Small laboratories, teaching benches and field teams often have to warm a batch of closed microtubes to a set temperature for a set time. They have little bench space, and sometimes only a vehicle to power the job. They need a mini dry bath incubator with a lid, which one person can carry and set without a computer. The user watches the tubes with the lid on.

A batch is one full centrifuge rotor: 24 tubes of 0.5 ml. Each tube is 7.9 mm across with a 10 mm rim, is 30 mm long, and ends in a 22° cone with a 2 mm tip radius. Closed caps add up to 4 mm. Denaturing protocols fix the top temperature at 95 °C.

Tubes leak. A spill must not reach the electrics, and whatever the tubes stand in must come out for washing and autoclaving without opening the housing. The outside is wiped with 70% alcohol. If the control fails, heating must stop and stay off until someone resets it from outside.

Power comes through a 5.5 × 2.5 mm barrel plug, centre positive, from a 12 V adapter or a vehicle socket.

The maker is a small instrument firm with its own assembly and test benches. It can call on suppliers for machining, sheet metal, casting, moulding, extrusion, printing, cut soft goods, circuit boards and catalogue components.

| Target | Limit |
|---|---|
| Yearly volume | 3,000 |
| Heating from 20 to 95 °C, full load, 12 V | 15 min or less |
| Current at 12 V | 5 A or less |
| Width × depth | 125 × 175 mm or less |
| Height with lid | 105 mm or less |
| Mass | 1 kg or less |
| Outside surfaces, lid on, at 95 °C | 60 °C or less |
| Temperature at which heating stops after a fault | 140 °C or less |
| Force to work a control key | 5 N or less |
| Push on any one tube | 40 N without damage |

## Design

**What the heat and the plug allow**

I start with energy. Twenty-four tubes hold 12 g of water, which takes 12 × 4.19 × 75 = 3.8 kJ from 20 to 95 °C. The metal round them will take several times that, so its mass decides the heating time.

The supply limit would allow 60 W at 12 V. That needs a 2.4 ohm heater, which in a running vehicle at 14.4 V would draw 6 A, and the barrel jack I can buy is rated 5 A. At 48 W the heater is 3 ohms. It draws 4 A at 12 V and 4.8 A at 14.4 V, so I take 48 W.

**Where the tubes and the keys go**

The wells stand in six columns and four rows, at pitches of 13.5 and 10.8 mm. The smaller pitch leaves 0.8 mm between the 10 mm rims. The larger one makes room for two holding screws between the columns. A 6 mm counterbore there keeps 0.7 mm of metal to the nearest wells; at a pitch of 10.8 it would cut into them. The block comes to 78 × 47.5 × 32 mm.

I could put the controls beside the block. With 2.5 mm walls and a surround 86 mm wide, the 125 mm limit leaves 34 mm. Turning the block leaves 66 mm, still too little for an 80 mm character display.

An upright panel below the block would save depth, but its keys are pushed horizontally. Even at the full 1 kg, feet with a friction of 0.5 hold 4.9 N, so a 5 N press slides the unit.

I put the panel in front and slope it at 25°. A 5 N press then pushes back with 2.1 N and down with 4.5 N, and the unit stays put.

**A block that leaves, a heater that stays**

Sticking the heater to the block would give the best contact, but the block has to go in the autoclave. So I split the metal. A loose block stands on a fixed heat plate, 8 mm thick, and two M3 screws clamp the dry joint. Both are aluminium 6061-T6, and the block is anodised. They weigh about 335 g together, so they take 335 × 0.90 × 75 = 22.6 kJ. With the water that makes 26.4 kJ, or 9.2 minutes at 48 W without losses.

The block's top lies level with its surround, so there is nothing to grip. A stainless rod with a ball knob screws into an M4 thread in the middle and lifts it out.

The heater is an etched polyimide foil under the plate. It covers about 21 cm², so it gives 2.3 W/cm². Cartridge heaters would need bores of about 6.5 mm with metal above and below, hence a thicker plate, and would bring the heat in along lines. The foil leaves the plate's middle bare for the thermistor and the thermal cut-out. The thermistor sits in the plate because the block comes out; calibration removes the joint's steady offset.

The cut-out is a 120 °C bimetal type with manual reset. A one-shot fuse would also stay off, but replacing it means opening the housing. This one is reset by a pin through the middle slot of the floor.

Adhesive places the foil, but I don't trust it alone to keep the foil flat on hot metal. A 4 mm silicone sponge pad sits in a 3 mm gap between the heat plate and a 2 mm galvanised steel clamp plate, and presses the foil on like a spring. It also insulates.

**Keeping heat and spills away from the housing**

PC-ABS suits the outside of the housing, but not a surface within half a millimetre of a block near 100 °C. A bay moulded in one with the shell would be just that. I make the bay as a separate collar in PBT-GF30, screwed to the shell from below, with silicone in the seam. Its skirt passes the heat plate and presses into the sponge pad. The plate's threads are all blind, so collar, plate and pad form a closed cup. A spill stays in it until the block is taken out and the cup wiped.

Four posts carry the stack. Steel standoffs with a 5.5 mm hexagon, 20 mm long, would each pass up to 50 × 26e-6 / 0.02 × 80 = 5 W into the plastic base. I mould the posts in PBT-GF30 on M3 studs instead, with 4 mm between the stud's head and the tip of the screw that comes up from the base. Taking the metal as a perfect conductor and the plastic's section as 60 mm², that passes about 0.3 × 60e-6 / 0.004 × 80 = 0.4 W each.

A 40 N push on a corner tube lands almost wholly on one post. Its smallest bearing face, at the heat plate, has 25 mm², which gives 1.6 MPa.

There are 19.5 mm of air between clamp plate and floor. Air enters through slots in the floor and leaves through nine slots in the rear wall.

**A panel without gaps**

Separate key caps would each need a seal. I use one polycarbonate film, 0.254 mm thick, with six embossed keys over tall tactile switches. Under each key the shell has a dish 15 mm across, so that the film can flex. A clear pane closes the display's window. The control board lies parallel to the panel and carries switches and display.

**Making it at 3,000 a year**

Shell, base, collar, lid and posts are injection moulded. That volume fills simple moulds, and the many bosses, ribs and sockets come with the shot. The shell leaves its mould vertically, so the beds in the panel are cut along that pull and the board's bosses have leaning backs. The pilot holes in those bosses stand square to the panel, 25° off the pull, and are drilled in a jig.

Block and plate are milled, because both need a flat joint and the block needs true wells; a casting would have to be machined in the same places. The clamp plate is laser cut, pad and pane are die cut, the key film is formed warm and then trimmed, and the lifter rod is turned. The lid is polycarbonate, clear and still stiff over a hot block.

I buy jack, rocker switch, thermistor, cut-out, display, key switches, foil, feet, knob and screws.

**Putting it together**

Foil, cut-out, thermistor, pad, clamp plate and posts go onto the heat plate. This stack holds together by itself, so it can be tested alone. Collar, board, pane and film go into the shell. Jack and rocker go into the base's rear wall, then the stack is screwed into its sockets. The harnesses have loops long enough to plug in with the shell on its side beside the base. The shell goes on and takes four screws from below. Feet, block, block screws and lid follow.

**Check against the brief**

- Yearly volume: the processes are chosen for 3,000; not costed.
- Tubes: met. There are 24 wells, 8.1 mm across and 23 mm deep. The lid clears the block by 18.8 mm, and tube and cap need 11.
- Heating time: to be tested. I estimate 12 minutes; the target holds while losses, with the heat that the tubes' own plastic takes up, average under 18 W.
- Current: met, at 4 A for the heater and a little for the electronics. At 14.4 V the heater alone draws 4.8 A, close to the jack's rating; the heater's tolerance must be set to keep the total under 5 A.
- Plug: met. The jack takes 5.5 × 2.5 mm, centre positive.
- Size: met. The body is 110.5 mm wide, about 155 deep over the rocker and 91 high.
- Mass: met, at 720 g.
- Outside temperature: probably missed at the lid's foot. Lid wall, air gaps of about 0.7 and 0.5 mm and 3 mm of collar resist by about 0.06 m²K/W, the outside air by 0.1. Between 95 and 20 °C that puts the surface near 67 °C. It needs a wider gap or insulation there; the whole outside is to be tested. With the lid off, the collar's exposed rim will be hotter than the housing.
- Fault: the cut-out is rated 120 °C and stays open; the overshoot is to be tested, also with the block out at 14.4 V, when 69 W heat the bare plate by about 1 °C a second.
- Keys: to be tested. I estimate 3 N.
- Set temperature and time: keys and display are drawn; the control's circuit and program aren't in the model yet.
- Push of 40 N: it adds 1.6 MPa in the posts, where PBT-GF30 bears tens of MPa even at 100 °C. Their tightening torque, which loads them too, has yet to be set; the sag of the base's floor is to be tested.
- Spills and alcohol: to be tested.
- Removal and autoclaving: the block comes out from above and is all metal. Repeated cycles are to be tested on the anodising.

I accept some weak spots. The web between counterbore and well falls to 0.2 mm at the well's lead-in. Taking the block out needs a hex key. The display is made to order, because a stock board 36 mm high would lie across a key switch, and the foil has no stock size either. The lid has no gasket.

design.py (build123d, millimetres) builds the pieces and their assembly, and ends with product, the parts list, where each made piece names the folder of its shop programs. Its other words: bodies: what moves as one, the first standing still; joins: how the copies of a body hold; joints: a tree, each at 0 in the pose drawn; after: joints that move first; holds_by: the pair that keeps a setting, or hand, or load; loose: taken away before the rest moves; flexible: thin and springy; stops: copies that meet at the end of a range; followers: pushed along until they touch; springs: their two ends; order: each copy with the way it comes from, and how far; show: about six seconds of the product at work; comes_out: pulls right out; beside: lies by the product; carries: the load of its use; yearly: how many are made in a year; spec: the ratings, loads, sizes and flows of such a product; harnesses: wires and cables with their ends, holds and runs, cut to length. Part 1 of 2:

FILE: design.py
"""Mini dry bath incubator: 24 tubes of 0.5 ml, 12 V, 48 W."""
import functools
import math

from build123d import *


# Shell; widths and ends hold at the rim
WALL, DRAFT, LEAST_DRAFT = 2.5, 1, 0.6
RIM_Z, DECK_Z, FRONT_Y = 4, 63, -75
REAR_Y, REAR_R = 78, 4
CORE_W, CORNER_R, EDGE_R = 97, 12, 1.5
BOW_R, BOW_LEAN = 223, 9
SLOPE, CREASE_Y, CREASE_R = 25, -2, 12
BODY_W, FLANK_LEAN = 110.5, 4
WING_Y, WING_Z, WING_R, WING_BEVEL, WING_EDGE_R = 63, -118, 169, 51, 3  # the wings' shoulders are cones about one cross axis
PLINTH_H, BAY_Y = 3, 38.5
NOTCH_W, NOTCH_H = 56, 23  # opening for jack and rocker
VENT_W, VENT_L, VENT_PITCH, VENTS, REAR_VENT_Z = 2.5, 16, 6, 9, 42

# Panel; x, and the distance up the slope from the crease
OVERLAY_W, OVERLAY_L, OVERLAY_TOP, OVERLAY_BOW, OVERLAY_RADII = 86, 67.5, -3.5, 185, (4, 8)
FILM, RECESS, RECESS_PLAY = 0.254, 0.4, 0.25
PILLOW_H, PILLOW_STEP = 0.4, 0.15
WINDOW_W, WINDOW_H, WINDOW_R, WINDOW_V = 61, 10, 0.6, -24
PANE_T, PANE_LAP = 1, 2.5
ARROWS, ARROW_X, ARROW_V, ARROW_D = Vector(-17.2, -50.5), 14.7, 10.6, 11
PROG, START, KEY_D = Vector(13.4, -43.2), Vector(31.3, -43.2), 13
KEYS = {"up": (ARROWS + (0, ARROW_V), ARROW_D), "down": (ARROWS - (0, ARROW_V), ARROW_D),
        "left": (ARROWS - (ARROW_X, 0), ARROW_D), "right": (ARROWS + (ARROW_X, 0), ARROW_D),
        "program": (PROG, KEY_D), "start": (START, KEY_D)}
KEY_HOLE, DISH_D, DISH_DEPTH = 6, 15, 0.8  # the film spans a dish under each key, and is glued only outside it

# Lid and collar
LID_W, LID_D, LID_H, LID_WALL, LID_R, LID_EDGE_R, LID_PLAY = 91, 59.5, 25, 2.2, 3.5, 1, 0.4
LID_Z = DECK_Z + PLINTH_H
COLLAR_W, COLLAR_D, COLLAR_R = LID_W - 2 * (LID_WALL + LID_PLAY), LID_D - 2 * (LID_WALL + LID_PLAY), 1.5
BAY_PLAY, BAY_LEAD_IN, TOP_Z = 0.4, 0.6, 70
EAR_Z, EAR_W, EAR_X, EAR_Y, SKIRT_WALL, SKIRT_R = 52, 7, 25, 32, 2.7, 4.5
GUIDE_PLAY, GUIDE_R, GUIDE_INSET = 0.2, 1, 6  # ribs in the bay, which line the block up with the heat plate

# Block; the wells are the standard "tube 0.5 hole"
BLOCK_W, BLOCK_D, BLOCK_R, BLOCK_EDGE = 78, 47.5, 1, 0.3
COLUMNS, ROWS, PITCH_X, PITCH_Y, WELL_D, LEAD_IN = 6, 4, 13.5, 10.8, 8.1, 0.5
BLOCK_H, BLOCK_LEAD_IN, WELL_DEPTH, WELL_CONE, WELL_TIP_R = 32, 0.8, 23, 11, 2.1
BLOCK_SCREWS, COUNTERBORE, LIFTER_SINK = [(-27, 20), (27, -20)], 6, 6.6
SCREW_SEAT, LIFTER_D, LIFTER_THREAD, LIFTER_HOLE = 5, 4, 11, 14
M3, M3_CLEAR, M3_PITCH, M4_PITCH = 3, 3.4, 0.5, 0.7

# Thermal cut-out, as sold
CUTOUT_CAP = 17  # cap's brim
CUTOUT_CAP_H = 4.5  # top of the cap's collar
CUTOUT_BODY = 15  # body diameter
CUTOUT_BODY_H = 11  # top of the body
CUTOUT_TOP = 20  # top of the tabs
CUTOUT_TAB = 6.3  # tab width
CUTOUT_TAB_T = 0.8  # tab thickness
CUTOUT_PITCH = 24  # between the screws
CUTOUT_HOLE = 3.4  # screw hole
CUTOUT_LONG = 32  # length over the bracket
CUTOUT_BUTTON = 16  # top of the reset button

# DC jack, as sold
JACK_PIN = 2.45  # centre pin
JACK_MOUTH = 6.3  # opening for the plug
JACK_FLANGE = 13.8  # flange diameter
JACK_FLANGE_H = 2  # flange height
JACK_NECK = 12  # major diameter of the neck's thread
JACK_FLATS = 11  # across the neck's two flats
JACK_LEN = 14  # neck length behind the panel's front
JACK_DEEP = 10  # depth that the plug enters
JACK_PANEL = 2  # panel thickness as drawn
JACK_NUT = 14  # nut, across flats
JACK_NUT_H = 4.3  # nut height
JACK_TAGS = [[0, 0], [0, -4], [0, 4]]  # solder tags, as [x, y]: centre pin, sleeve, switch
JACK_TAG = [2.2, 0.4, 4.5]  # tag: width, thickness, length

# Power switch, as sold
POWER_L = 21  # rim length, in front of the panel
POWER_W = 15  # rim width
POWER_RIM = 2  # rim thickness
POWER_CUT_L = 19.2  # cut-out length
POWER_CUT_W = 13  # cut-out width
POWER_PANEL_MIN = 0.8  # thinnest panel
POWER_PANEL_MAX = 2.5  # thickest panel
POWER_DEPTH = 12.5  # body depth behind the panel's front, without the tabs
POWER_TILT = 10  # tilt of the rocker to either side
POWER_TAB_W = 4.8  # width of the push-on tabs
POWER_TAB_L = 7.5  # length of the tabs
POWER_TABS = [[0, 0], [7, 0]]  # tabs' places, x and y

# Its snap action: a sprung plunger in the rocker's stem tips a blade on the middle tab
PIVOT_Z, FULCRUM_Z, POCKET_Z, POCKET_W, POWER_TAB_T = POWER_RIM / 2, -9, -11, 6, 0.8
ROCKER_UNDER, STEM_L, STEM_D = 2, 7, 4.8  # the rocker's underside and the stem's end lie that far below the pivot
PLUNGER_D, PLUNGER_L, PLUNGER_PLAY, PLUNGER_STROKE = 3.2, 4.5, 0.05, 0.5  # the length is without its round nose
BLADE_L, BLADE_W, BLADE_WAIST, BLADE_T, BLADE_TILT, CONTACT_X, CONTACT_D = 12.4, 4.4, 3, 0.5, 8, 5.2, 2
SPRING_WIRE, SPRING_D, SPRING_FREE, SPRING_RATE = 0.35, 2.4, 10.8, 1.6  # 11 active coils, closed ends

# Heater stack, about the block's middle
PLATE_T, HEATER_T, PAD_T, PAD_SQUEEZE, CLAMP_T = 8, 0.3, 4, 1, 2
TAP_HOLE, TAP_SINK = 7, 4  # all threads of the plate are blind
SEAL_LAND, HEATER_R = 2.5, 2  # round the heater, the pad seals on the bare plate
PAD_LAP, PAD_R = 3, 5  # beyond the plate it seals on the collar's skirt, so that the bay holds a spill
POST_X, POST_Y, POST_D, POST_HEX, POST_HEX_H, SPIGOT_D, SPIGOT_HOLE = 32, 16.5, 8, 9, 6, 6.4, 7
STUD_L, STUD_OUT, POST_PILOT, POST_PILOT_L = 12, 5, 2.4, 8.5
CUTOUT_Y, CUTOUT_TAB_X, BRACKET_T = -8.5, 6, 0.7
OPENING = [(7, -19.5), (17, -13.5), (17, -3.5), (9, 11)]  # right half of the room for cut-out, sensor and leads
SENSOR, SENSOR_THREAD, SENSOR_L = (-4, 6), 4.5, 5
LEADS, LEAD_PATCH = (5, 8.5), (6, 6, 1.5)
BLOCK_Z = TOP_Z - BLOCK_H
PLATE_Z = BLOCK_Z - PLATE_T
SKIRT_Z = PLATE_Z - HEATER_T
CLAMP_Z = PLATE_Z - PAD_T + PAD_SQUEEZE - CLAMP_T
STUD_Z = PLATE_Z + STUD_OUT - STUD_L
POSTS = [(sx * POST_X, sy * POST_Y) for sx in (-1, 1) for sy in (-1, 1)]
CUTOUT_SCREWS = [(s * CUTOUT_PITCH / 2, CUTOUT_Y) for s in (-1, 1)]

# Base
BASE_Z, BASE_PLAY, BASE_CORNER, RIB, LIP_H, LIP_INSET = 3, 0.5, (10.5, 21), 1.5, 3, 1.1
FLOOR_Z = BASE_Z + WALL
SEAT_Z, SEAT_D, SOCKET_H = 10, 11, 1.5
TOWERS = [(s * x, y, z) for x, y, z in ((35.5, -61, 21), (40.5, 70, 49)) for s in (-1, 1)]
TOWER_D, TOWER_BORE, CASE_BOSS_D, CASE_PILOT, CASE_PILOT_L = 8.6, 6, 5.8, 2.3, 11
SEATS = [(x, BAY_Y + y, SEAT_Z) for x, y in POSTS]
HOLLOWS = [(*at, TOWER_D) for at in TOWERS] + [(*at, SEAT_D) for at in SEATS]
FEET = [(s * x, y) for x, y in ((43, -47), (44, 50)) for s in (-1, 1)]
FOOT_D, FOOT_H = 12, 3.5
BACK_Y, BACK_W, BACK_H, BACK_T, GUSSET, GUSSETS_X = 74.5, 62, 24, JACK_PANEL, 8, (-28, 3.5, 28)
JACK_X, ROCKER_X, INLET_H = 16, -10, 11.5
DAM_Y, FLOOR_VENT_Y = 6, (-44, 26, 48)
BRIDGES, BRIDGE_W, BRIDGE_L, BRIDGE_GAP = [(23, 14), (6, -8), (-20, -4)], 3, 5, 2

# Board and display, on the panel's axes
BOARD_W, BOARD_TOP, BOARD_BOTTOM, BOARD_CORNER, BOARD_T = 82, -10.5, -66.5, 7, 1.6
SWITCH_H, SWITCH_LEGS, KEY_PLAY, KEY_TRAVEL = 13, (6.5, 4.5), 0.15, 0.25
LCD_W, LCD_H, LCD_FRONT, LCD_BEZEL, LCD_VIEW, SPACER_H = 80, 24, 5.5, (70, 16), (64.5, 12), 3
LCD_SCREWS = [(sx * 37.5, WINDOW_V + sv * 9.5) for sx in (-1, 1) for sv in (-1, 1)]
BOARD_SCREWS = [(-26.5, -62), (10, -60)]
PIN_PITCH, PIN_HOLE, LEG_HOLE = 2.54, 1, 1.1
LCD_PINS = [(-32 + i * PIN_PITCH, WINDOW_V + 9.8) for i in range(16)]
BOSS_D, PILOT, PILOT_L, SCREW_HOLE = 4.4, 1.75, 7, 2.5
BOARD_FACE = PILLOW_H - RECESS - KEY_PLAY - SWITCH_H
LCD_FACE = BOARD_FACE + SPACER_H + BOARD_T
PANEL_BOSSES = [(*at, LCD_FACE) for at in LCD_SCREWS] + [(*at, BOARD_FACE) for at in BOARD_SCREWS]

ROD_D, ROD_L, ROD_THREAD, KNOB_THREAD, GROOVE_W, GROOVE_DEPTH = 6, 45, 6.5, 6.2, 1.5, 0.5
KNOB_D, KNOB_H, KNOB_DEPTH, LIFTER_Y, LIFTER_TILT = 16, 15, 7.2, 94, 7.6  # ball knob DIN 319 C16
ROD_SEAT = ROD_THREAD + GROOVE_W

ABOVE, BELOW, FORWARD = (0, 0, 1), (0, 0, -1), (0, -1, 0)
UP, DOWN, FLIP = (Align.CENTER, Align.CENTER, Align.MIN), (Align.CENTER, Align.CENTER, Align.MAX), Rot(180, 0, 0)


def tan(degrees):
    return math.tan(math.radians(degrees))


def cos(degrees):
    return math.cos(math.radians(degrees))


PANEL = Plane((0, CREASE_Y, DECK_Z), x_dir=(1, 0, 0), z_dir=(0, -tan(SLOPE), 1))
BACK = Plane((0, BACK_Y, FLOOR_Z), x_dir=(1, 0, 0), z_dir=(0, 1, -tan(LEAST_DRAFT)))  # its y points down
EARS = [(sx * EAR_X, sy * EAR_Y) for sx in (-1, 1) for sy in (-1, 1)]
SPRING_LEAST = (PIVOT_Z - FULCRUM_Z) * cos(BLADE_TILT) - POWER_TAB_T / 2 - BLADE_T - PLUNGER_D / 2  # with the plunger square to the blade
SPRING_FITTED = SPRING_LEAST / cos(POWER_TILT + BLADE_TILT)
ROCKER_OFF = Location((0, 0, PIVOT_Z), (0, -POWER_TILT, 0))
BLADE_OFF, BLADE_ON = (Location((0, 0, FULCRUM_Z), (0, s * BLADE_TILT, 0)) * Pos(0, 0, POWER_TAB_T / 2) for s in (1, -1))


def in_bay(x, y, z):
    return Pos(x, BAY_Y + y, z)


def on_panel(x, v, height):
    return PANEL.location * Pos(x, v, height)


def on_back(x, dx=0, out=0):
    return BACK.location * Pos(x + dx, -INLET_H, out)


def bowed_prism(width, lean, inset):
    """Leaning sides, a drafted back and the bowed front."""
    high = DECK_Z - RIM_Z - inset
    with BuildPart() as prism:
        with BuildSketch(Plane.XZ):
            with Locations((0, RIM_Z)):
                Trapezoid(width - 2 * inset, high, 90 - lean, align=(Align.CENTER, Align.MIN))
        extrude(amount=2 * REAR_Y, both=True)
        split(bisect_by=Plane((0, REAR_Y - inset, RIM_Z), z_dir=(0, -1, -tan(DRAFT))))
        with Locations(Location((0, FRONT_Y + BOW_R, RIM_Z), (0, 0, 90))):
            Cone(BOW_R - inset, BOW_R - inset - high * tan(BOW_LEAN), high, align=UP, mode=Mode.INTERSECT)
    return prism.part


def upright(shape):
    return shape.edges().filter_by(lambda e: e.bounding_box().size.Z > 10).sort_by(Axis.Y)


@functools.cache
def hull(inset):
    """The housing as a solid, that far inside its skin."""
    with BuildPart() as core:
        add(bowed_prism(CORE_W, DRAFT, inset))
        fillet(upright(core)[:2], CORNER_R - inset)
        fillet(upright(core)[-2:], REAR_R - inset)
        split(bisect_by=PANEL.offset(-inset), keep=Keep.BOTTOM)
        fillet(core.faces().sort_by(Axis.Z)[-1].edges().sort_by(Axis.Y)[0], CREASE_R - inset)
        if not inset:
            fillet(core.faces().sort_by(Axis.Z)[-1].edges().sort_by(Axis.Y)[-1], EDGE_R)
    with BuildPart() as body:
        radius = WING_R - inset / cos(WING_BEVEL)
        with BuildSketch(Plane.XY.offset(WING_Z)):
            with Locations((0, WING_Y)):
                Trapezoid(BODY_W + 2 * radius / tan(WING_BEVEL), radius + 20, WING_BEVEL, align=(Align.CENTER, Align.MIN))
        revolve(axis=Axis((0, WING_Y, WING_Z), (1, 0, 0)), revolution_arc=180)
        add(bowed_prism(BODY_W, FLANK_LEAN, inset), mode=Mode.INTERSECT)
        fillet(upright(body)[-2:], REAR_R - inset)
        if not inset:
            fillet(upright(body).filter_by(lambda e: abs(e.center().X) > CORE_W / 3).sort_by(Axis.Y)[:4], WING_EDGE_R)
        split(bisect_by=Plane.XY.offset(DECK_Z - inset - 2), keep=Keep.BOTTOM)
        split(bisect_by=PANEL.offset(-inset - 3), keep=Keep.BOTTOM)
        add(core.part)
    return body.part


def overlay_outline(grow=0):
    with BuildSketch() as outline:
        with Locations((0, OVERLAY_TOP + grow)):
            Rectangle(OVERLAY_W + 2 * grow, 2 * OVERLAY_L, align=(Align.CENTER, Align.MAX))
        with Locations(Location((0, OVERLAY_TOP - OVERLAY_L + OVERLAY_BOW), 90)):
            Circle(OVERLAY_BOW + grow, mode=Mode.INTERSECT)
        fillet(outline.vertices().sort_by(Axis.Y)[-2:], OVERLAY_RADII[0] + grow)
        fillet(outline.vertices().sort_by(Axis.Y)[:2], OVERLAY_RADII[1] + grow)
    return outline.sketch


def boss(d, length):
    """A drafted boss that stands on its end face."""
    return Cone(d / 2, d / 2 + length * tan(LEAST_DRAFT), length, align=UP)


def panel_boss(length):
    """Its end lies parallel to the panel, at z = 0; its back leans so that it leaves the mould."""
    lean = length * tan(SLOPE + DRAFT)
    with BuildPart() as post:
        with BuildSketch():
            SlotCenterToCenter(0.4, BOSS_D, rotation=90)
        with BuildSketch(Plane.XY.offset(length)):
            with Locations((0, lean / 2)):
                SlotCenterToCenter(0.4 + lean, BOSS_D + 2 * length * tan(LEAST_DRAFT), rotation=90)
        loft()
    return post.part


def moulded_shell():
    with BuildPart() as ribs:  # they tie the base's bosses to the walls
        for x, y, z in TOWERS:
            with BuildSketch(Plane.XY.offset(z + 1)):
                with Locations((x, y + math.copysign(5, y))):
                    Rectangle(RIB, 6)
            extrude(amount=CASE_PILOT_L + 1, taper=-LEAST_DRAFT)
        add(hull(WALL / 4), mode=Mode.INTERSECT)
    with BuildPart() as shell:
        add(hull(0))
        add(hull(WALL), mode=Mode.SUBTRACT)
        with BuildSketch(Plane.XY.offset(DECK_Z)):  # plinth
            with Locations((0, BAY_Y)):
                RectangleRounded(LID_W + 0.2, LID_D + 0.2, LID_R)
        extrude(amount=PLINTH_H, taper=2 * DRAFT)
        with BuildSketch(Plane.XY.offset(DECK_Z - WALL)):  # opening for the collar
            with Locations((0, BAY_Y)):
                RectangleRounded(COLLAR_W + 0.6, COLLAR_D + 0.6, COLLAR_R)
        extrude(amount=WALL + PLINTH_H, taper=DRAFT, mode=Mode.SUBTRACT)
        with Locations(*TOWERS):  # bosses for the base
            boss(CASE_BOSS_D, CASE_PILOT_L + WALL - 0.5)
            Cone(CASE_PILOT / 2 + 0.05, CASE_PILOT / 2 - 0.05, CASE_PILOT_L, align=UP, mode=Mode.SUBTRACT)
        add(ribs.part)
        with Locations(*[(x, BAY_Y + y, EAR_Z + WALL) for x, y in EARS]):  # bosses for the collar
            boss(BOSS_D, DECK_Z - EAR_Z - WALL - 1)
            Cylinder(PILOT / 2, DECK_Z - EAR_Z - WALL - 2, align=UP, mode=Mode.SUBTRACT)
        for x, v, face in PANEL_BOSSES:
            post = panel_boss(-face - WALL + 0.3)
            with Locations(on_panel(x, v, face)):
                add(post)
        with BuildSketch(PANEL.offset(-RECESS)):  # beds of overlay and pane, cut along the mould's pull
            add(overlay_outline(RECESS_PLAY))
        extrude(amount=WALL, dir=ABOVE, mode=Mode.SUBTRACT)
        with BuildSketch(PANEL.offset(-RECESS - PANE_T)):
            with Locations((0, WINDOW_V)):
                RectangleRounded(WINDOW_W + 2 * (PANE_LAP + 0.4), WINDOW_H + 2 * (PANE_LAP + 0.4), 1)
        extrude(amount=WALL, dir=ABOVE, mode=Mode.SUBTRACT)
        with BuildSketch(PANEL.offset(-RECESS)):  # dishes under the keys
            with Locations(*[at for at, d in KEYS.values()]):
                Circle(DISH_D / 2)
        extrude(amount=DISH_DEPTH, dir=BELOW, mode=Mode.SUBTRACT)
        with BuildSketch(PANEL.offset(-WALL / 2)):
            with Locations((0, WINDOW_V)):
                RectangleRounded(WINDOW_W + 0.5, WINDOW_H + 1.5, 0.5)
            with Locations(*[at for at, d in KEYS.values()]):
                Circle(KEY_HOLE / 2)
        extrude(amount=WALL, dir=ABOVE, both=True, mode=Mode.SUBTRACT)
        with BuildSketch(Plane.XZ.offset(-REAR_Y)):  # notch and vents in the rear wall
            with Locations((0, RIM_Z)):
                Trapezoid(NOTCH_W, NOTCH_H, 87, align=(Align.CENTER, Align.MIN))
            with Locations((0, REAR_VENT_Z)), GridLocations(VENT_PITCH, 0, VENTS, 1):
                SlotOverall(VENT_L, VENT_W, rotation=90)
        extrude(amount=WALL + 1.5, mode=Mode.SUBTRACT)
    return shell.part


def make_shell():
    with BuildPart() as shell:
        add(moulded_shell())
        with Locations(*[on_panel(*place) for place in PANEL_BOSSES]):  # pilot holes square to the panel are drilled
            Cylinder(PILOT / 2, PILOT_L, align=UP, mode=Mode.SUBTRACT)
    return shell.part


def base_outline(inset):
    half = BODY_W / 2 - WALL - BASE_PLAY
    with BuildSketch() as outline:
        with Locations((0, REAR_Y - WALL - BASE_PLAY)):
            Rectangle(2 * half, REAR_Y - FRONT_Y - 2 * (WALL + BASE_PLAY), align=(Align.CENTER, Align.MAX))
        with Locations(Location((0, FRONT_Y + BOW_R), 90)):
            Circle(BOW_R - WALL - BASE_PLAY - 0.1, mode=Mode.INTERSECT)
        x, y = BASE_CORNER
        front = FRONT_Y + WALL + BASE_PLAY + 2
        for s in (-1, 1):
            Polygon((s * half, front + y), (s * (half - x), front), (s * half, front), align=None, mode=Mode.SUBTRACT)
        fillet(outline.vertices(), 5)
        if inset:
            offset(amount=-inset)
    return outline.sketch


def make_base():
    with BuildSketch() as jack_hole:  # M12 neck with two flats
        Circle(JACK_NECK / 2 + 0.1)
        Rectangle(JACK_FLATS + 0.2, JACK_FLANGE, mode=Mode.INTERSECT)
    with BuildPart() as base:
        with BuildSketch(Plane.XY.offset(BASE_Z)):
            add(base_outline(0))
        extrude(amount=WALL)
        with BuildSketch(Plane.XY.offset(FLOOR_Z)):  # lip, and the dam between heater and board
            add(base_outline(LIP_INSET))
            add(base_outline(LIP_INSET + RIB), mode=Mode.SUBTRACT)
            with Locations((0, DAM_Y)):
                Rectangle(BODY_W - 2 * (WALL + BASE_PLAY + LIP_INSET) - RIB, RIB)
        extrude(amount=LIP_H)
        with BuildSketch(BACK):  # wall for jack and rocker
            with Locations((0, 1)):
                Trapezoid(BACK_W, BACK_H + 1, 90 - DRAFT, rotation=180, align=(Align.CENTER, Align.MIN))
            with Locations((ROCKER_X, -INLET_H)):
                Rectangle(POWER_CUT_L + 0.2, POWER_CUT_W, mode=Mode.SUBTRACT)  # standard cut-out for a 21 x 15 rocker in a wall of 2
            with Locations((JACK_X, -INLET_H)):
                add(jack_hole.sketch, mode=Mode.SUBTRACT)
        extrude(amount=-BACK_T)
        with BuildSketch(Plane.XY.offset(FLOOR_Z)):
            with Locations(*[(x, BACK_Y - 1) for x in GUSSETS_X]):
                Rectangle(RIB + 0.3, GUSSET, align=(Align.CENTER, Align.MAX))
        extrude(amount=BACK_H - 8, taper=LEAST_DRAFT)
        for x, y, z, d in HOLLOWS:  # screw towers and post seats
            with Locations(Location((x, y, z), (180, 0, 0))):
                boss(d, z - BASE_Z)
                Cylinder(M3_CLEAR / 2, WALL, align=UP, mode=Mode.SUBTRACT)
            with Locations((x, y, BASE_Z)):
                deep = z - BASE_Z - WALL
                Cone(TOWER_BORE / 2 + deep * tan(LEAST_DRAFT), TOWER_BORE / 2, deep, align=UP, mode=Mode.SUBTRACT)
        with Locations(*SEATS):  # sockets for the posts' feet
            Cylinder(SEAT_D / 2, SOCKET_H, align=UP)
            Cone(POST_D / 2, POST_D / 2 + 0.5, SOCKET_H, align=UP, mode=Mode.SUBTRACT)
        with Locations(*[(x, y, FLOOR_Z) for x, y in BRIDGES]):  # bridges for cable ties
            Box(BRIDGE_W, BRIDGE_L + 2 * RIB, BRIDGE_GAP + 1, align=UP)
            with Locations((0, 0, -WALL)):
                Box(BRIDGE_W + 2, BRIDGE_L, WALL + BRIDGE_GAP - 0.2, align=UP, mode=Mode.SUBTRACT)
        with BuildSketch(Plane.XY.offset(BASE_Z)):
            with Locations(*[(0, y) for y in FLOOR_VENT_Y]), GridLocations(VENT_PITCH, 0, VENTS, 1):
                SlotOverall(VENT_L, VENT_W, rotation=90)
        extrude(amount=WALL, mode=Mode.SUBTRACT)
        with Locations(*[(x, y, FOOT_H) for x, y in FEET]):
            Cylinder(FOOT_D / 2 + 0.2, FOOT_H, align=DOWN, mode=Mode.SUBTRACT)
    return base.part


def make_lid():
    with BuildPart() as lid:
        with BuildSketch():
            RectangleRounded(LID_W, LID_D, LID_R)
        extrude(amount=LID_H, taper=LEAST_DRAFT)
        fillet(lid.edges().group_by(Axis.Z)[-1], LID_EDGE_R)
        with BuildSketch():
            RectangleRounded(LID_W - 2 * LID_WALL, LID_D - 2 * LID_WALL, LID_R - LID_WALL)
        extrude(amount=LID_H - LID_WALL, taper=LEAST_DRAFT, mode=Mode.SUBTRACT)
        fillet(lid.edges(Select.LAST).group_by(Axis.Z)[-1], 0.8)
    return lid.part


def make_collar():
    bay_w, bay_d = BLOCK_W + 2 * BAY_PLAY, BLOCK_D + 2 * BAY_PLAY
    with BuildPart() as collar:
        with BuildSketch(Plane.XY.offset(TOP_Z)):
            RectangleRounded(COLLAR_W - 0.2, COLLAR_D - 0.2, COLLAR_R)
        extrude(amount=EAR_Z - TOP_Z, taper=-LEAST_DRAFT)
        fillet(collar.edges().group_by(Axis.Z)[-1], 0.8)
        with BuildSketch(Plane.XY.offset(EAR_Z)):  # ears
            with GridLocations(2 * EAR_X, 0, 2, 1):
                SlotCenterToCenter(2 * EAR_Y, EAR_W, rotation=90)
            with Locations(*EARS):
                Circle(SCREW_HOLE / 2, mode=Mode.SUBTRACT)
        extrude(amount=WALL)
        with BuildSketch(Plane.XY.offset(EAR_Z)):  # skirt round block and plate, down into the pad
            RectangleRounded(bay_w + 2 * SKIRT_WALL, bay_d + 2 * SKIRT_WALL, SKIRT_R)
        extrude(amount=SKIRT_Z - EAR_Z, taper=LEAST_DRAFT)
        for mouth, side in ((TOP_Z, -1), (SKIRT_Z, 0)):  # the bay opens both ways from the block's seat
            with BuildSketch(Plane.XY.offset(BLOCK_Z)):
                RectangleRounded(bay_w, bay_d, BLOCK_R)
            extrude(amount=mouth - BLOCK_Z, taper=-LEAST_DRAFT, mode=Mode.SUBTRACT)
            chamfer(collar.faces().sort_by(Axis.Z)[side].inner_wires()[0].edges(), BAY_LEAD_IN)
        out, along = GUIDE_PLAY + GUIDE_R, -GUIDE_INSET
        for dx, dy in ((out, along), (along, out)):  # guide ribs, two at each corner
            with Locations((0, 0, BLOCK_Z)), GridLocations(BLOCK_W + 2 * dx, BLOCK_D + 2 * dy, 2, 2):
                Cone(GUIDE_R, GUIDE_R / 2, 12, align=UP)
                Cone(GUIDE_R / 2, GUIDE_R, 6, align=DOWN)
    return collar.part


def well_profile():
    """Radius and depth where the cone leaves the bore and where it meets the round tip."""
    tip_r, tip_z = WELL_TIP_R * cos(WELL_CONE), WELL_DEPTH - WELL_TIP_R * (1 - cos(90 - WELL_CONE))
    return (WELL_D / 2, tip_z - (WELL_D / 2 - tip_r) / tan(WELL_CONE)), (tip_r, tip_z)


def make_block():
    (bore_r, bore_z), (tip_r, tip_z) = well_profile()
    with BuildPart() as well:
        with BuildSketch(Plane.XZ):
            with BuildLine():
                Polyline((0, -WELL_DEPTH), (0, 0), (bore_r + LEAD_IN, 0), (bore_r, -LEAD_IN), (bore_r, -bore_z), (tip_r, -tip_z))
                RadiusArc((tip_r, -tip_z), (0, -WELL_DEPTH), WELL_TIP_R)
            make_face()
        revolve()
    with BuildPart() as block:
        with BuildSketch():
            RectangleRounded(BLOCK_W, BLOCK_D, BLOCK_R)
        extrude(amount=-BLOCK_H)
        chamfer(block.edges().group_by(Axis.Z)[-1], BLOCK_EDGE)
        chamfer(block.edges().group_by(Axis.Z)[0], BLOCK_LEAD_IN)
        with GridLocations(PITCH_X, PITCH_Y, COLUMNS, ROWS):
            add(well.part, mode=Mode.SUBTRACT)
        with Locations(*BLOCK_SCREWS):
            CounterBoreHole(M3_CLEAR / 2, COUNTERBORE / 2, BLOCK_H - SCREW_SEAT)
        CounterSinkHole(LIFTER_D / 2, LIFTER_SINK / 2, LIFTER_HOLE, 90)
    return block.part


def make_heat_plate():
    with BuildPart() as plate:
        with BuildSketch():
            RectangleRounded(BLOCK_W, BLOCK_D, BLOCK_R)
        extrude(amount=PLATE_T)
        with Locations(*[(x, y, PLATE_T) for x, y in BLOCK_SCREWS]):
            CounterSinkHole(M3 / 2, TAP_SINK / 2, TAP_HOLE, 90)
        with Locations(*POSTS, *CUTOUT_SCREWS, SENSOR):
            Cylinder(M3 / 2, TAP_HOLE, align=UP, mode=Mode.SUBTRACT)
    return plate.part


def stack_layer(lap, radius, thickness):
    """It stands out from the heat plate by lap; the posts pass its holes."""
    with BuildSketch() as opening:
        Polygon(*OPENING, *[(-x, y) for x, y in reversed(OPENING)], align=None)
        fillet(opening.vertices(), HEATER_R)
    with BuildPart() as layer:
        with BuildSketch():
            RectangleRounded(BLOCK_W + 2 * lap, BLOCK_D + 2 * lap, radius)
            add(opening.sketch, mode=Mode.SUBTRACT)
            with Locations(*POSTS):
                Circle(SPIGOT_HOLE / 2, mode=Mode.SUBTRACT)
        extrude(amount=thickness)
    return layer.part


def make_heater():
    with BuildPart() as heater:
        add(stack_layer(-SEAL_LAND, HEATER_R, HEATER_T))
        with Locations((*LEADS, HEATER_T)):  # the leads are potted on a tongue of the foil
            Box(*LEAD_PATCH[:2], HEATER_T, align=DOWN)
            Box(LEAD_PATCH[0], LEAD_PATCH[1] / 2, LEAD_PATCH[2], align=DOWN)
    return heater.part


def make_pad():
    return stack_layer(PAD_LAP, PAD_R, PAD_T)


def make_clamp_plate():
    return stack_layer(PAD_LAP, PAD_R, CLAMP_T)


def make_post():
    """Moulded on its stud and screwed into the plate; the shoulder under the clamp plate lies at z = 0."""
    spigot, leg = PLATE_Z - CLAMP_Z, CLAMP_Z - SEAT_Z
    with BuildPart() as post:
        with BuildSketch():
            RegularPolygon(POST_HEX / 2, 6, major_radius=False, rotation=30)
        extrude(amount=-POST_HEX_H, taper=DRAFT)
        Cone(SPIGOT_D / 2 + 0.1, SPIGOT_D / 2, spigot, align=UP)
        Cone(POST_D / 2 - leg * tan(LEAST_DRAFT), POST_D / 2, leg, align=DOWN)
        with Locations((0, 0, -leg)):
            Cone(POST_PILOT / 2 + 0.05, POST_PILOT / 2 - 0.05, POST_PILOT_L, align=UP, mode=Mode.SUBTRACT)
        with Locations((0, 0, STUD_Z - CLAMP_Z)):
            add(FLIP * make_stud(), mode=Mode.SUBTRACT)
    return post.part


def pillow(d):
    edge = d / 2 - PILLOW_STEP
    with BuildPart() as key:
        with BuildSketch(Plane.XZ):
            with BuildLine():
                Polyline((0, PILLOW_H), (0, 0), (d / 2, 0), (edge, PILLOW_STEP))
                TangentArc((0, PILLOW_H), (edge, PILLOW_STEP), tangent=(1, 0))
            make_face()
        revolve()
    return key.part


def pillows(lift):
    """The keys' embossed shape, that far above the film's underside."""
    return [Pos(at.X, at.Y, lift) * pillow(d) for at, d in KEYS.values()]


def make_overlay():
    with BuildPart() as overlay:
        with BuildSketch():
            add(overlay_outline())
            with Locations((0, WINDOW_V)):
                RectangleRounded(WINDOW_W, WINDOW_H, WINDOW_R, mode=Mode.SUBTRACT)
        extrude(amount=FILM)
        add(pillows(FILM))
        add(pillows(0), mode=Mode.SUBTRACT)
    return overlay.part


def make_pane():
    with BuildPart() as pane:
        with BuildSketch():
            RectangleRounded(WINDOW_W + 2 * PANE_LAP, WINDOW_H + 2 * PANE_LAP, 1)
        extrude(amount=PANE_T)
    return pane.part


def board_outline():
    with BuildSketch() as outline:
        with Locations((0, BOARD_TOP)):
            Rectangle(BOARD_W, BOARD_TOP - BOARD_BOTTOM, align=(Align.CENTER, Align.MAX))
        chamfer(outline.vertices().group_by(Axis.Y)[0], BOARD_CORNER)
    return outline.sketch


def make_board():
    with BuildPart() as board:
        with BuildSketch():
            add(board_outline())
            with Locations(*LCD_SCREWS, *BOARD_SCREWS):
                Circle(SCREW_HOLE / 2, mode=Mode.SUBTRACT)
            with Locations(*LCD_PINS):
                Circle(PIN_HOLE / 2, mode=Mode.SUBTRACT)
            with Locations(*[at for at, d in KEYS.values()]), GridLocations(*SWITCH_LEGS, 2, 2):
                Circle(LEG_HOLE / 2, mode=Mode.SUBTRACT)
        extrude(amount=BOARD_T)
    return board.part


def make_lifter_rod():
    """M4 at both ends. The tip lies at z = 0; the cone behind it beds in the block's countersink."""
    r, shoulder = LIFTER_D / 2, ROD_L - KNOB_THREAD
    with BuildPart() as rod:
        with BuildSketch(Plane.XZ):
            Polygon((0, 0), (r, 0), (r, ROD_SEAT), (ROD_D / 2, ROD_SEAT + ROD_D / 2 - r), (ROD_D / 2, shoulder), (r, shoulder), (r, ROD_L), (0, ROD_L), align=None)
            with Locations((r, ROD_THREAD), (r, shoulder)):  # thread reliefs
                Rectangle(GROOVE_DEPTH, GROOVE_W, align=(Align.MAX, Align.MIN), mode=Mode.SUBTRACT)
        revolve()
        rims = rod.edges().filter_by(GeomType.CIRCLE).sort_by(Axis.Z)
        chamfer([rims[0], rims[-1]], 0.5)
    return rod.part




def make_lcd_board():
    with BuildPart() as board:
        with Locations((0, WINDOW_V)):
            Box(LCD_W, LCD_H, BOARD_T, align=DOWN)
        with Locations(*LCD_SCREWS):
            Hole(SCREW_HOLE / 2)
        with Locations(*LCD_PINS):
            Hole(PIN_HOLE / 2)
    return board.part


def make_lcd_bezel():
    with BuildPart() as bezel:
        Box(*LCD_BEZEL, LCD_FRONT, align=UP)
        Box(LCD_BEZEL[0] - 1, LCD_BEZEL[1] - 1, LCD_FRONT - 0.5, align=UP, mode=Mode.SUBTRACT)
        Box(*LCD_VIEW, LCD_FRONT, align=UP, mode=Mode.SUBTRACT)
    return bezel.part


def make_lcd_screen():
    with BuildPart() as screen:
        Box(LCD_BEZEL[0] - 1, LCD_BEZEL[1] - 1, LCD_FRONT - 0.5, align=UP)
    return screen.part


def make_header():
    with BuildPart() as header:
        with Locations(*LCD_PINS):
            Box(PIN_PITCH, PIN_PITCH, PIN_PITCH, align=UP)
            with Locations((0, 0, -3)):
                Box(0.64, 0.64, 9, align=UP)
    return header.part


def make_spacer():
    with BuildPart() as spacer:
        Cylinder(2.5, SPACER_H, align=UP)
        Hole(1.35)
    return spacer.part


def make_switch_body():
    with BuildPart() as body:
        Box(6, 6, 3.5, align=UP)
        with Locations((0, 0, 2.2)):
            Cylinder(1.85, 2, align=UP, mode=Mode.SUBTRACT)
        with Locations((0, 0, 1.3)), GridLocations(*SWITCH_LEGS, 2, 2):
            Box(0.3, 0.7, 4.8, align=DOWN)
            Box(0.8, 0.7, 0.3, align=DOWN)
    return body.part


def make_switch_stem():
    with BuildPart() as stem:
        with Locations((0, 0, SWITCH_H)):
            Cylinder(1.75, SWITCH_H - 2.2 - KEY_TRAVEL, align=DOWN)
        chamfer(stem.edges().group_by(Axis.Z)[-1], 0.15)
    return stem.part


def make_cutout_body():
    with BuildPart() as body:
        with Locations((0, 0, 0.6)):
            Cylinder(CUTOUT_BODY / 2 - 0.5, CUTOUT_BODY_H - 0.6, align=(Align.CENTER, Align.CENTER, Align.MIN))
        with Locations((0, 0, CUTOUT_CAP_H)):
            Cylinder(CUTOUT_BODY / 2, CUTOUT_BODY_H - CUTOUT_CAP_H, align=(Align.CENTER, Align.CENTER, Align.MIN))
        fillet(body.edges().group_by(Axis.Z)[-1], 0.4)
        with Locations((0, 0, CUTOUT_BODY_H)):
            Box(1.6, CUTOUT_BODY - 2, 3, align=(Align.CENTER, Align.CENTER, Align.CENTER))  # the rib between the tabs
            Cylinder(1.5, CUTOUT_BUTTON - CUTOUT_BODY_H, align=UP)  # reset button; a pin reaches it through the floor's middle slot
    return body.part


def make_cutout_cap():
    with BuildPart() as cap:
        Cylinder(CUTOUT_CAP / 2, 1.5, align=(Align.CENTER, Align.CENTER, Align.MIN))
        fillet(cap.edges().group_by(Axis.Z)[0], 0.5)
        Cylinder(CUTOUT_BODY / 2 - 0.1, CUTOUT_CAP_H, align=(Align.CENTER, Align.CENTER, Align.MIN))  # the collar, crimped on the body
        with Locations((0, 0, 0.6)):
            Cylinder(CUTOUT_BODY / 2 - 0.5, CUTOUT_CAP_H, align=(Align.CENTER, Align.CENTER, Align.MIN), mode=Mode.SUBTRACT)
    return cap.part


def make_cutout_bracket():
    a, b, c = CUTOUT_CAP / 2 + 0.1, CUTOUT_CAP / 2 + 0.3, CUTOUT_LONG / 2
    with BuildPart() as bracket:
        with BuildSketch(Plane.XZ):  # seen from the side: the ring lies on the brim, the ears step down to the surface
            with BuildLine():
                Polyline((-c, 0.1), (-b, 0.1), (-a, 1.5), (a, 1.5), (b, 0.1), (c, 0.1), (c, 0.7), (b + 0.45, 0.7), (a + 0.45, 2.1), (-a - 0.45, 2.1), (-b - 0.45, 0.7), (-c, 0.7), close=True)
            make_face()
        extrude(amount=15, both=True)
        with BuildSketch():
            with BuildSketch(mode=Mode.PRIVATE) as rounds:
                Circle(CUTOUT_CAP / 2 + 1.6)
                with Locations((-CUTOUT_PITCH / 2, 0), (CUTOUT_PITCH / 2, 0)):
                    Circle((CUTOUT_LONG - CUTOUT_PITCH) / 2)
            make_hull(rounds.sketch.edges())
            Circle(CUTOUT_BODY / 2 + 0.1, mode=Mode.SUBTRACT)
            with Locations((-CUTOUT_PITCH / 2, 0), (CUTOUT_PITCH / 2, 0)):
                Circle(CUTOUT_HOLE / 2, mode=Mode.SUBTRACT)
        extrude(amount=5, mode=Mode.INTERSECT)
    return bracket.part


def make_cutout_tabs():
    with BuildPart() as tabs:
        for s in (-1, 1):
            with Locations((s * 3.9, 0, CUTOUT_BODY_H + CUTOUT_TAB_T / 2)):
                Box(5, CUTOUT_TAB, CUTOUT_TAB_T)
            with Locations((s * 3.4, 0, CUTOUT_BODY_H)):
                Cylinder(1.5, 1.5, align=(Align.CENTER, Align.CENTER, Align.MIN))  # rivet
            with Locations((s * (6.4 - CUTOUT_TAB_T / 2), 0, CUTOUT_BODY_H)):
                Box(CUTOUT_TAB_T, CUTOUT_TAB, CUTOUT_TOP - CUTOUT_BODY_H, align=(Align.CENTER, Align.CENTER, Align.MIN))
            with Locations(Location((s * 6, 0, CUTOUT_TOP - 4), (0, 90, 0))):
                Cylinder(0.9, 3, mode=Mode.SUBTRACT)  # the receptacle snaps in this hole
        chamfer(tabs.edges().group_by(Axis.Z)[-1].filter_by(Axis.X), 1)
    return tabs.part


def make_jack_body():
    with BuildPart() as body:
        Cylinder(JACK_NECK / 2, JACK_LEN, align=(Align.CENTER, Align.CENTER, Align.MAX))
        Box(JACK_NECK, JACK_FLATS, 2 * JACK_LEN, mode=Mode.INTERSECT)  # two flats keep it from turning
        Cylinder(JACK_FLANGE / 2, JACK_FLANGE_H, align=(Align.CENTER, Align.CENTER, Align.MIN))
        chamfer(body.edges().group_by(Axis.Z)[-1], 0.5)
        with Locations((0, 0, JACK_FLANGE_H)):
            Cylinder(JACK_MOUTH / 2, JACK_DEEP, align=(Align.CENTER, Align.CENTER, Align.MAX), mode=Mode.SUBTRACT)
    return body.part


def make_jack_metal():
    wide, thick, long = JACK_TAG
    with BuildPart() as metal:
        with Locations((0, 0, JACK_FLANGE_H - JACK_DEEP)):
            Cylinder(JACK_PIN / 2, JACK_DEEP - 1, align=(Align.CENTER, Align.CENTER, Align.MIN))
        fillet(metal.edges().group_by(Axis.Z)[-1], 0.3 * JACK_PIN)
        for x, y in JACK_TAGS:
            with Locations((x, y, -JACK_LEN - long / 2)):
                Box(wide, thick, long)
            with Locations(Location((x, y, -JACK_LEN - 0.65 * long), (90, 0, 0))):
                Cylinder(0.28 * wide, 2, mode=Mode.SUBTRACT)  # wire eye
    return metal.part


def make_jack_nut():
    with BuildPart() as nut:
        with BuildSketch(Plane.XY.offset(-JACK_PANEL)):
            RegularPolygon(JACK_NUT / 2, 6, major_radius=False, rotation=30)
            Circle(JACK_NECK / 2 + 0.02, mode=Mode.SUBTRACT)
        extrude(amount=-JACK_NUT_H)
    return nut.part


def make_power_housing():
    with BuildPart() as housing:
        with Locations((0, 0, POWER_RIM / 2)):
            Box(POWER_L, POWER_W, POWER_RIM)
        fillet(housing.edges().filter_by(Axis.Z), 1)
        chamfer(housing.faces().sort_by(Axis.Z)[-1].edges(), 0.5)
        with Locations((0, 0, -POWER_DEPTH / 2)):
            Box(POWER_CUT_L - 0.3, POWER_CUT_W - 0.3, POWER_DEPTH)
        with BuildSketch(Plane.XZ):  # snap wedges at both ends; their slopes take every panel thickness
            end = POWER_CUT_L / 2 - 0.2
            Polygon((end, -POWER_PANEL_MIN), (end + 0.75, -POWER_PANEL_MAX - 0.4), (end, -POWER_DEPTH * 0.65), align=None)
            mirror(about=Plane.YZ)
        extrude(amount=POWER_CUT_W * 0.22, both=True)
        with BuildSketch(Plane.XZ):  # well for the rocker; the two slopes of its floor are the stops
            half, ridge = POWER_CUT_L / 2 - 1.15, PIVOT_Z - ROCKER_UNDER / cos(POWER_TILT)
            low = ridge - half * tan(POWER_TILT)
            Polygon((0, ridge), (half, low), (half, POWER_RIM), (-half, POWER_RIM), (-half, low), align=None)
        extrude(amount=POWER_CUT_W / 2 - 0.85, both=True, mode=Mode.SUBTRACT)
        with Locations((0, 0, POCKET_Z)):  # pocket for stem and blade
            Box(2 * half, POCKET_W, -POCKET_Z, align=UP, mode=Mode.SUBTRACT)
        with Locations(Location((0, 0, POWER_RIM / 2), (90, 0, 0))):
            Cylinder(0.65, POWER_CUT_W - 0.8, mode=Mode.SUBTRACT)  # the rocker's pivots snap in here
        with Locations(*[(x, y, -POWER_DEPTH - POWER_TAB_L / 2) for x, y in POWER_TABS]):
            Box(POWER_TAB_T, POWER_TAB_W, POWER_TAB_L)
        with Locations(*[Location((x, y, -POWER_DEPTH - POWER_TAB_L * 0.6), (0, 90, 0)) for x, y in POWER_TABS]):
            Cylinder(POWER_TAB_W / 7, 2, mode=Mode.SUBTRACT)
        with Locations((0, 0, POCKET_Z)):  # the middle tab ends in a fork, on whose round floor the blade rocks
            Box(POWER_TAB_T, POWER_TAB_W, FULCRUM_Z - POCKET_Z + 1, align=UP)
        with Locations((0, 0, FULCRUM_Z)):
            Box(POWER_TAB_T, BLADE_WAIST + 0.2, 1, align=UP, mode=Mode.SUBTRACT)
            Cylinder(POWER_TAB_T / 2, BLADE_WAIST + 0.2, rotation=(90, 0, 0))
        with Locations(BLADE_OFF * Pos(CONTACT_X, 0, 0)):  # rest for the open blade
            Box(CONTACT_D, BLADE_W, FULCRUM_Z - POCKET_Z, align=DOWN)
        with Locations(BLADE_ON * Pos(CONTACT_X, 0, BLADE_T)):  # fixed contact
            Cylinder(CONTACT_D / 2, POWER_TAB_T, align=UP)
        with Locations((*POWER_TABS[1], FULCRUM_Z + 2)):  # the outer tab is bent over the blade to carry it
            Box(POWER_TAB_T, POWER_TAB_W, FULCRUM_Z + 2 - POCKET_Z, align=DOWN)
            with Locations((POWER_TAB_T / 2, 0)):
                Box(3.5, POWER_TAB_W, POWER_TAB_T, align=(Align.MAX, Align.CENTER, Align.MIN))
    return housing.part


def make_power_rocker():
    r, slope = POWER_CUT_L / 2 - 1.3, math.tan(math.radians(POWER_TILT))
    top = POWER_RIM / 2 + 0.3  # height of the V's bottom above the pivot
    with BuildPart() as level:
        with BuildSketch(Plane.XZ):
            Circle(r)
            Polygon((0, top), (r, top + r * slope), (r, -ROCKER_UNDER), (-r, -ROCKER_UNDER), (-r, top + r * slope), align=None, mode=Mode.INTERSECT)
        extrude(amount=POWER_CUT_W / 2 - 1, both=True)
        with Locations(Location((0, 0, 0), (90, 0, 0))):
            Cylinder(0.6, POWER_CUT_W - 0.9)
        Cylinder(STEM_D / 2, STEM_L, align=DOWN)  # stem, bored for spring and plunger
        Cylinder(PLUNGER_D / 2 + PLUNGER_PLAY, STEM_L, align=DOWN, mode=Mode.SUBTRACT)
        with BuildSketch(Plane(Location((0.55 * r, 0, top + 0.55 * r * slope), (0, -POWER_TILT, 0)))):
            Rectangle(r * 0.4, 0.6)  # I: on
        extrude(amount=-0.2, mode=Mode.SUBTRACT)
        with BuildSketch(Plane(Location((-0.55 * r, 0, top + 0.55 * r * slope), (0, POWER_TILT, 0)))):
            Circle(r * 0.2)  # O: off
            Circle(r * 0.2 - 0.5, mode=Mode.SUBTRACT)
        extrude(amount=-0.2, mode=Mode.SUBTRACT)
    with BuildPart() as rocker:
        with Locations(ROCKER_OFF):
            add(level.part)
    return rocker.part


def make_power_plunger():
    """A cup with a round nose; the spring seats at z = 0."""
    with BuildPart() as plunger:
        Sphere(PLUNGER_D / 2, arc_size2=0, align=DOWN)
        Cylinder(PLUNGER_D / 2, PLUNGER_L, align=UP)
        Cylinder(SPRING_D / 2 + PLUNGER_PLAY, PLUNGER_L, align=UP, mode=Mode.SUBTRACT)
    return plunger.part


def make_power_spring():
    with BuildPart() as spring:
        Cylinder(SPRING_D / 2, SPRING_FITTED, align=UP)
        Hole(SPRING_D / 2 - SPRING_WIRE)
    return spring.part


def make_power_blade():
    with BuildPart() as blade:
        with BuildSketch():
            Rectangle(BLADE_L, BLADE_W)
            with GridLocations(0, BLADE_W, 1, 2):  # notches for the fork
                Rectangle(POWER_TAB_T + 0.4, BLADE_W - BLADE_WAIST, mode=Mode.SUBTRACT)
        extrude(amount=BLADE_T)
    return blade.part


def make_sensor():
    with BuildPart() as sensor:
        with BuildSketch():
            RegularPolygon(2.75, 6, major_radius=False)
        extrude(amount=SENSOR_L)
        Cylinder(M3 / 2, SENSOR_THREAD, align=DOWN)
    return sensor.part


def make_stud():
    with BuildPart() as stud:
        with BuildSketch():
            RegularPolygon(2.75, 6, major_radius=False, rotation=30)
        extrude(amount=2)
        Cylinder(M3 / 2, STUD_L, align=DOWN)
    return stud.part


def make_knob():
    with BuildPart() as knob:
        with Locations((0, 0, KNOB_H - KNOB_D / 2)):
            Sphere(KNOB_D / 2)
        split(bisect_by=Plane.XY)
        Cylinder(LIFTER_D / 2, KNOB_DEPTH + 1, align=UP, mode=Mode.SUBTRACT)
    return knob.part


def make_foot():
    with BuildPart() as foot:
        Cone(5.2, FOOT_D / 2, FOOT_H, align=DOWN)
        fillet(foot.edges().group_by(Axis.Z)[0], 1.1)
    return foot.part


def make_pan_screw(d, length, head_d, head_h, point=0):
    with BuildPart() as screw:
        Cylinder(head_d / 2, head_h, align=UP)
        fillet(screw.edges().group_by(Axis.Z)[-1], head_h / 2)
        with Locations((0, 0, head_h)), PolarLocations(0, 2, angular_range=180):
            Box(d, d / 5, head_h, mode=Mode.SUBTRACT)
        Cylinder(d / 2, length - point, align=DOWN)
        if point:
            with Locations((0, 0, point - length)):
                Cone(d / 10, d / 2, point, align=DOWN)
    return screw.part


def make_block_screw():
    with BuildPart() as screw:
        Cylinder(2.75, 3, align=UP)
        chamfer(screw.edges().group_by(Axis.Z)[-1], 0.25)
        with BuildSketch(Plane.XY.offset(3)):
            RegularPolygon(1.25, 6, major_radius=False)
        extrude(amount=-1.6, mode=Mode.SUBTRACT)
        Cylinder(M3 / 2, 2 * SCREW_SEAT, align=DOWN)
    return screw.part


def copies(name, count):
    return [f"{name}-{i + 1}" for i in range(count)]

INWARD, NORMAL = -PANEL.z_dir, PANEL.z_dir
CUTOUT_AT, JACK_AT = in_bay(0, CUTOUT_Y, PLATE_Z) * FLIP, on_back(JACK_X) * Rot(0, 0, 90)
SWITCH_AT = on_back(ROCKER_X)
PLUNGER_AT = SWITCH_AT * ROCKER_OFF * Pos(0, 0, -SPRING_FITTED)
KNOB_AT = Location((ROD_L / 2, LIFTER_Y, KNOB_D / 2), (0, 90 - LIFTER_TILT, 0)) * Pos(0, 0, KNOB_D / 2 - KNOB_H)

if __name__ == "__main__":
    post, foot, spacer, switch_body, switch_stem = make_post(), make_foot(), make_spacer(), make_switch_body(), make_switch_stem()
    block_screw, stud, cutout_screw = make_block_screw(), make_stud(), make_pan_screw(M3, 5, 5.6, 2.4)
    case_screw = make_pan_screw(2.9, 9.5, 5.5, 2.4, 2.3)
    short_screw, lcd_screw = make_pan_screw(2.2, 8, 4.2, 1.8, 1.8), make_pan_screw(2.2, 12, 4.2, 1.8, 1.8)
    assembly = Compound(children=[
        Location() * make_base(),  # Base-1
        Location() * make_shell(),  # Shell-1
        in_bay(0, 0, 0) * make_collar(),  # Collar-1
        in_bay(0, 0, LID_Z) * make_lid(),  # Lid-1
        in_bay(0, 0, TOP_Z) * make_block(),  # Block-1
        *[in_bay(x, y, BLOCK_Z + SCREW_SEAT) * block_screw for x, y in BLOCK_SCREWS],  # Block screw
        in_bay(0, 0, PLATE_Z) * make_heat_plate(),  # Heat plate-1
        in_bay(0, 0, PLATE_Z - HEATER_T) * make_heater(),  # Heater-1
        in_bay(0, 0, PLATE_Z - PAD_T) * make_pad(),  # Insulating pad-1
        in_bay(0, 0, CLAMP_Z) * make_clamp_plate(),  # Clamp plate-1
        *[in_bay(x, y, CLAMP_Z) * post for x, y in POSTS],  # Post
        *[in_bay(x, y, STUD_Z) * FLIP * stud for x, y in POSTS],  # Post stud
        *[in_bay(x, y, SEAT_Z - WALL) * FLIP * case_screw for x, y in POSTS],  # Post screw
        CUTOUT_AT * make_cutout_body(),  # Thermal cut-out-1
        CUTOUT_AT * make_cutout_cap(),  # Cut-out cap-1
        CUTOUT_AT * make_cutout_bracket(),  # Cut-out bracket-1
        CUTOUT_AT * make_cutout_tabs(),  # Cut-out tabs-1
        *[in_bay(x, y, PLATE_Z - BRACKET_T) * FLIP * cutout_screw for x, y in CUTOUT_SCREWS],  # Cut-out screw
        in_bay(*SENSOR, PLATE_Z) * FLIP * make_sensor(),  # Temperature sensor-1
        JACK_AT * make_jack_body(),  # DC jack-1
        JACK_AT * make_jack_metal(),  # Jack contacts-1
        JACK_AT * make_jack_nut(),  # Jack nut-1
        SWITCH_AT * make_power_housing(),  # Power switch-1
        SWITCH_AT * make_power_rocker(),  # Rocker-1
        PLUNGER_AT * make_power_plunger(),  # Rocker plunger-1
        PLUNGER_AT * make_power_spring(),  # Rocker spring-1
        SWITCH_AT * BLADE_OFF * make_power_blade(),  # Contact blade-1
        on_panel(0, 0, -RECESS) * make_overlay(),  # Key overlay-1
        on_panel(0, WINDOW_V, -RECESS - PANE_T) * make_pane(),  # Window pane-1
        on_panel(0, 0, BOARD_FACE - BOARD_T) * make_board(),  # Control board-1
        *[on_panel(at.X, at.Y, BOARD_FACE) * switch_body for at, d in KEYS.values()],  # Key switch
        *[on_panel(at.X, at.Y, BOARD_FACE) * switch_stem for at, d in KEYS.values()],  # Key stem
        on_panel(0, 0, BOARD_FACE) * make_header(),  # LCD header-1
        on_panel(0, 0, LCD_FACE) * make_lcd_board(),  # LCD board-1
        on_panel(0, WINDOW_V, LCD_FACE) * make_lcd_bezel(),  # LCD bezel-1
        on_panel(0, WINDOW_V, LCD_FACE) * make_lcd_screen(),  # LCD screen-1
        *[on_panel(x, v, BOARD_FACE) * spacer for x, v in LCD_SCREWS],  # Spacer
        *[on_panel(x, v, BOARD_FACE - BOARD_T) * FLIP * lcd_screw for x, v in LCD_SCREWS],  # LCD screw
        *[on_panel(x, v, BOARD_FACE - BOARD_T) * FLIP * short_screw for x, v in BOARD_SCREWS],  # Board screw
        *[in_bay(x, y, EAR_Z) * FLIP * short_screw for x, y in EARS],  # Collar screw
        *[Pos(x, y, z - WALL) * FLIP * case_screw for x, y, z in TOWERS],  # Case screw
        *[Pos(x, y, FOOT_H) * foot for x, y in FEET],  # Foot
        KNOB_AT * Pos(0, 0, KNOB_THREAD - ROD_L) * make_lifter_rod(),  # Lifter rod-1
        KNOB_AT * make_knob(),  # Lifter grip-1
    ])

LCD = "character LCD module 16 x 1, slim, 80 x 24, flat back, backlit, 5 V 0.15 W"  # to order: the stock 80 x 36 would lie across the keys' stems
TACT = "tactile switch 6 x 6 x 13, through-hole, 1 N"
SWITCH = f"rectangular rocker switch 21 x 15, cut-out 19.2 x 13, 1-pole, 10 A, 3 N (its spring: {SPRING_RATE} N/mm, free length {SPRING_FREE})"
JACK = "DC barrel socket, panel 5.5 x 2.5, M12, 24 V 5 A"
CUTOUT = "bimetal disc thermostat, 120 C, opens when hot, manual reset, 10 A"  # once it has tripped, the heater stays off
WHITE = "#ececee plastic"


def thread(male, d, pitch, start, end, x=0, y=0):
    return {"male": male, "d": d, "pitch": pitch, "from": [x, y, start], "to": [x, y, end]}


def put(names, way, travel=30):
    return {"put": names, "from": way, "travel": travel}


def end(on, by, at, out=FORWARD, **more):
    return {"on": on, "by": by, "at": at.position, "out": out, **more}


def plug(ref):
    return {"board": "Control board-1", "ref": ref}


def tie(bridge, rise):
    return {"tie": "Base-1", "at": [*BRIDGES[bridge], FLOOR_Z + BRIDGE_GAP + 1 + rise], "along": FORWARD}
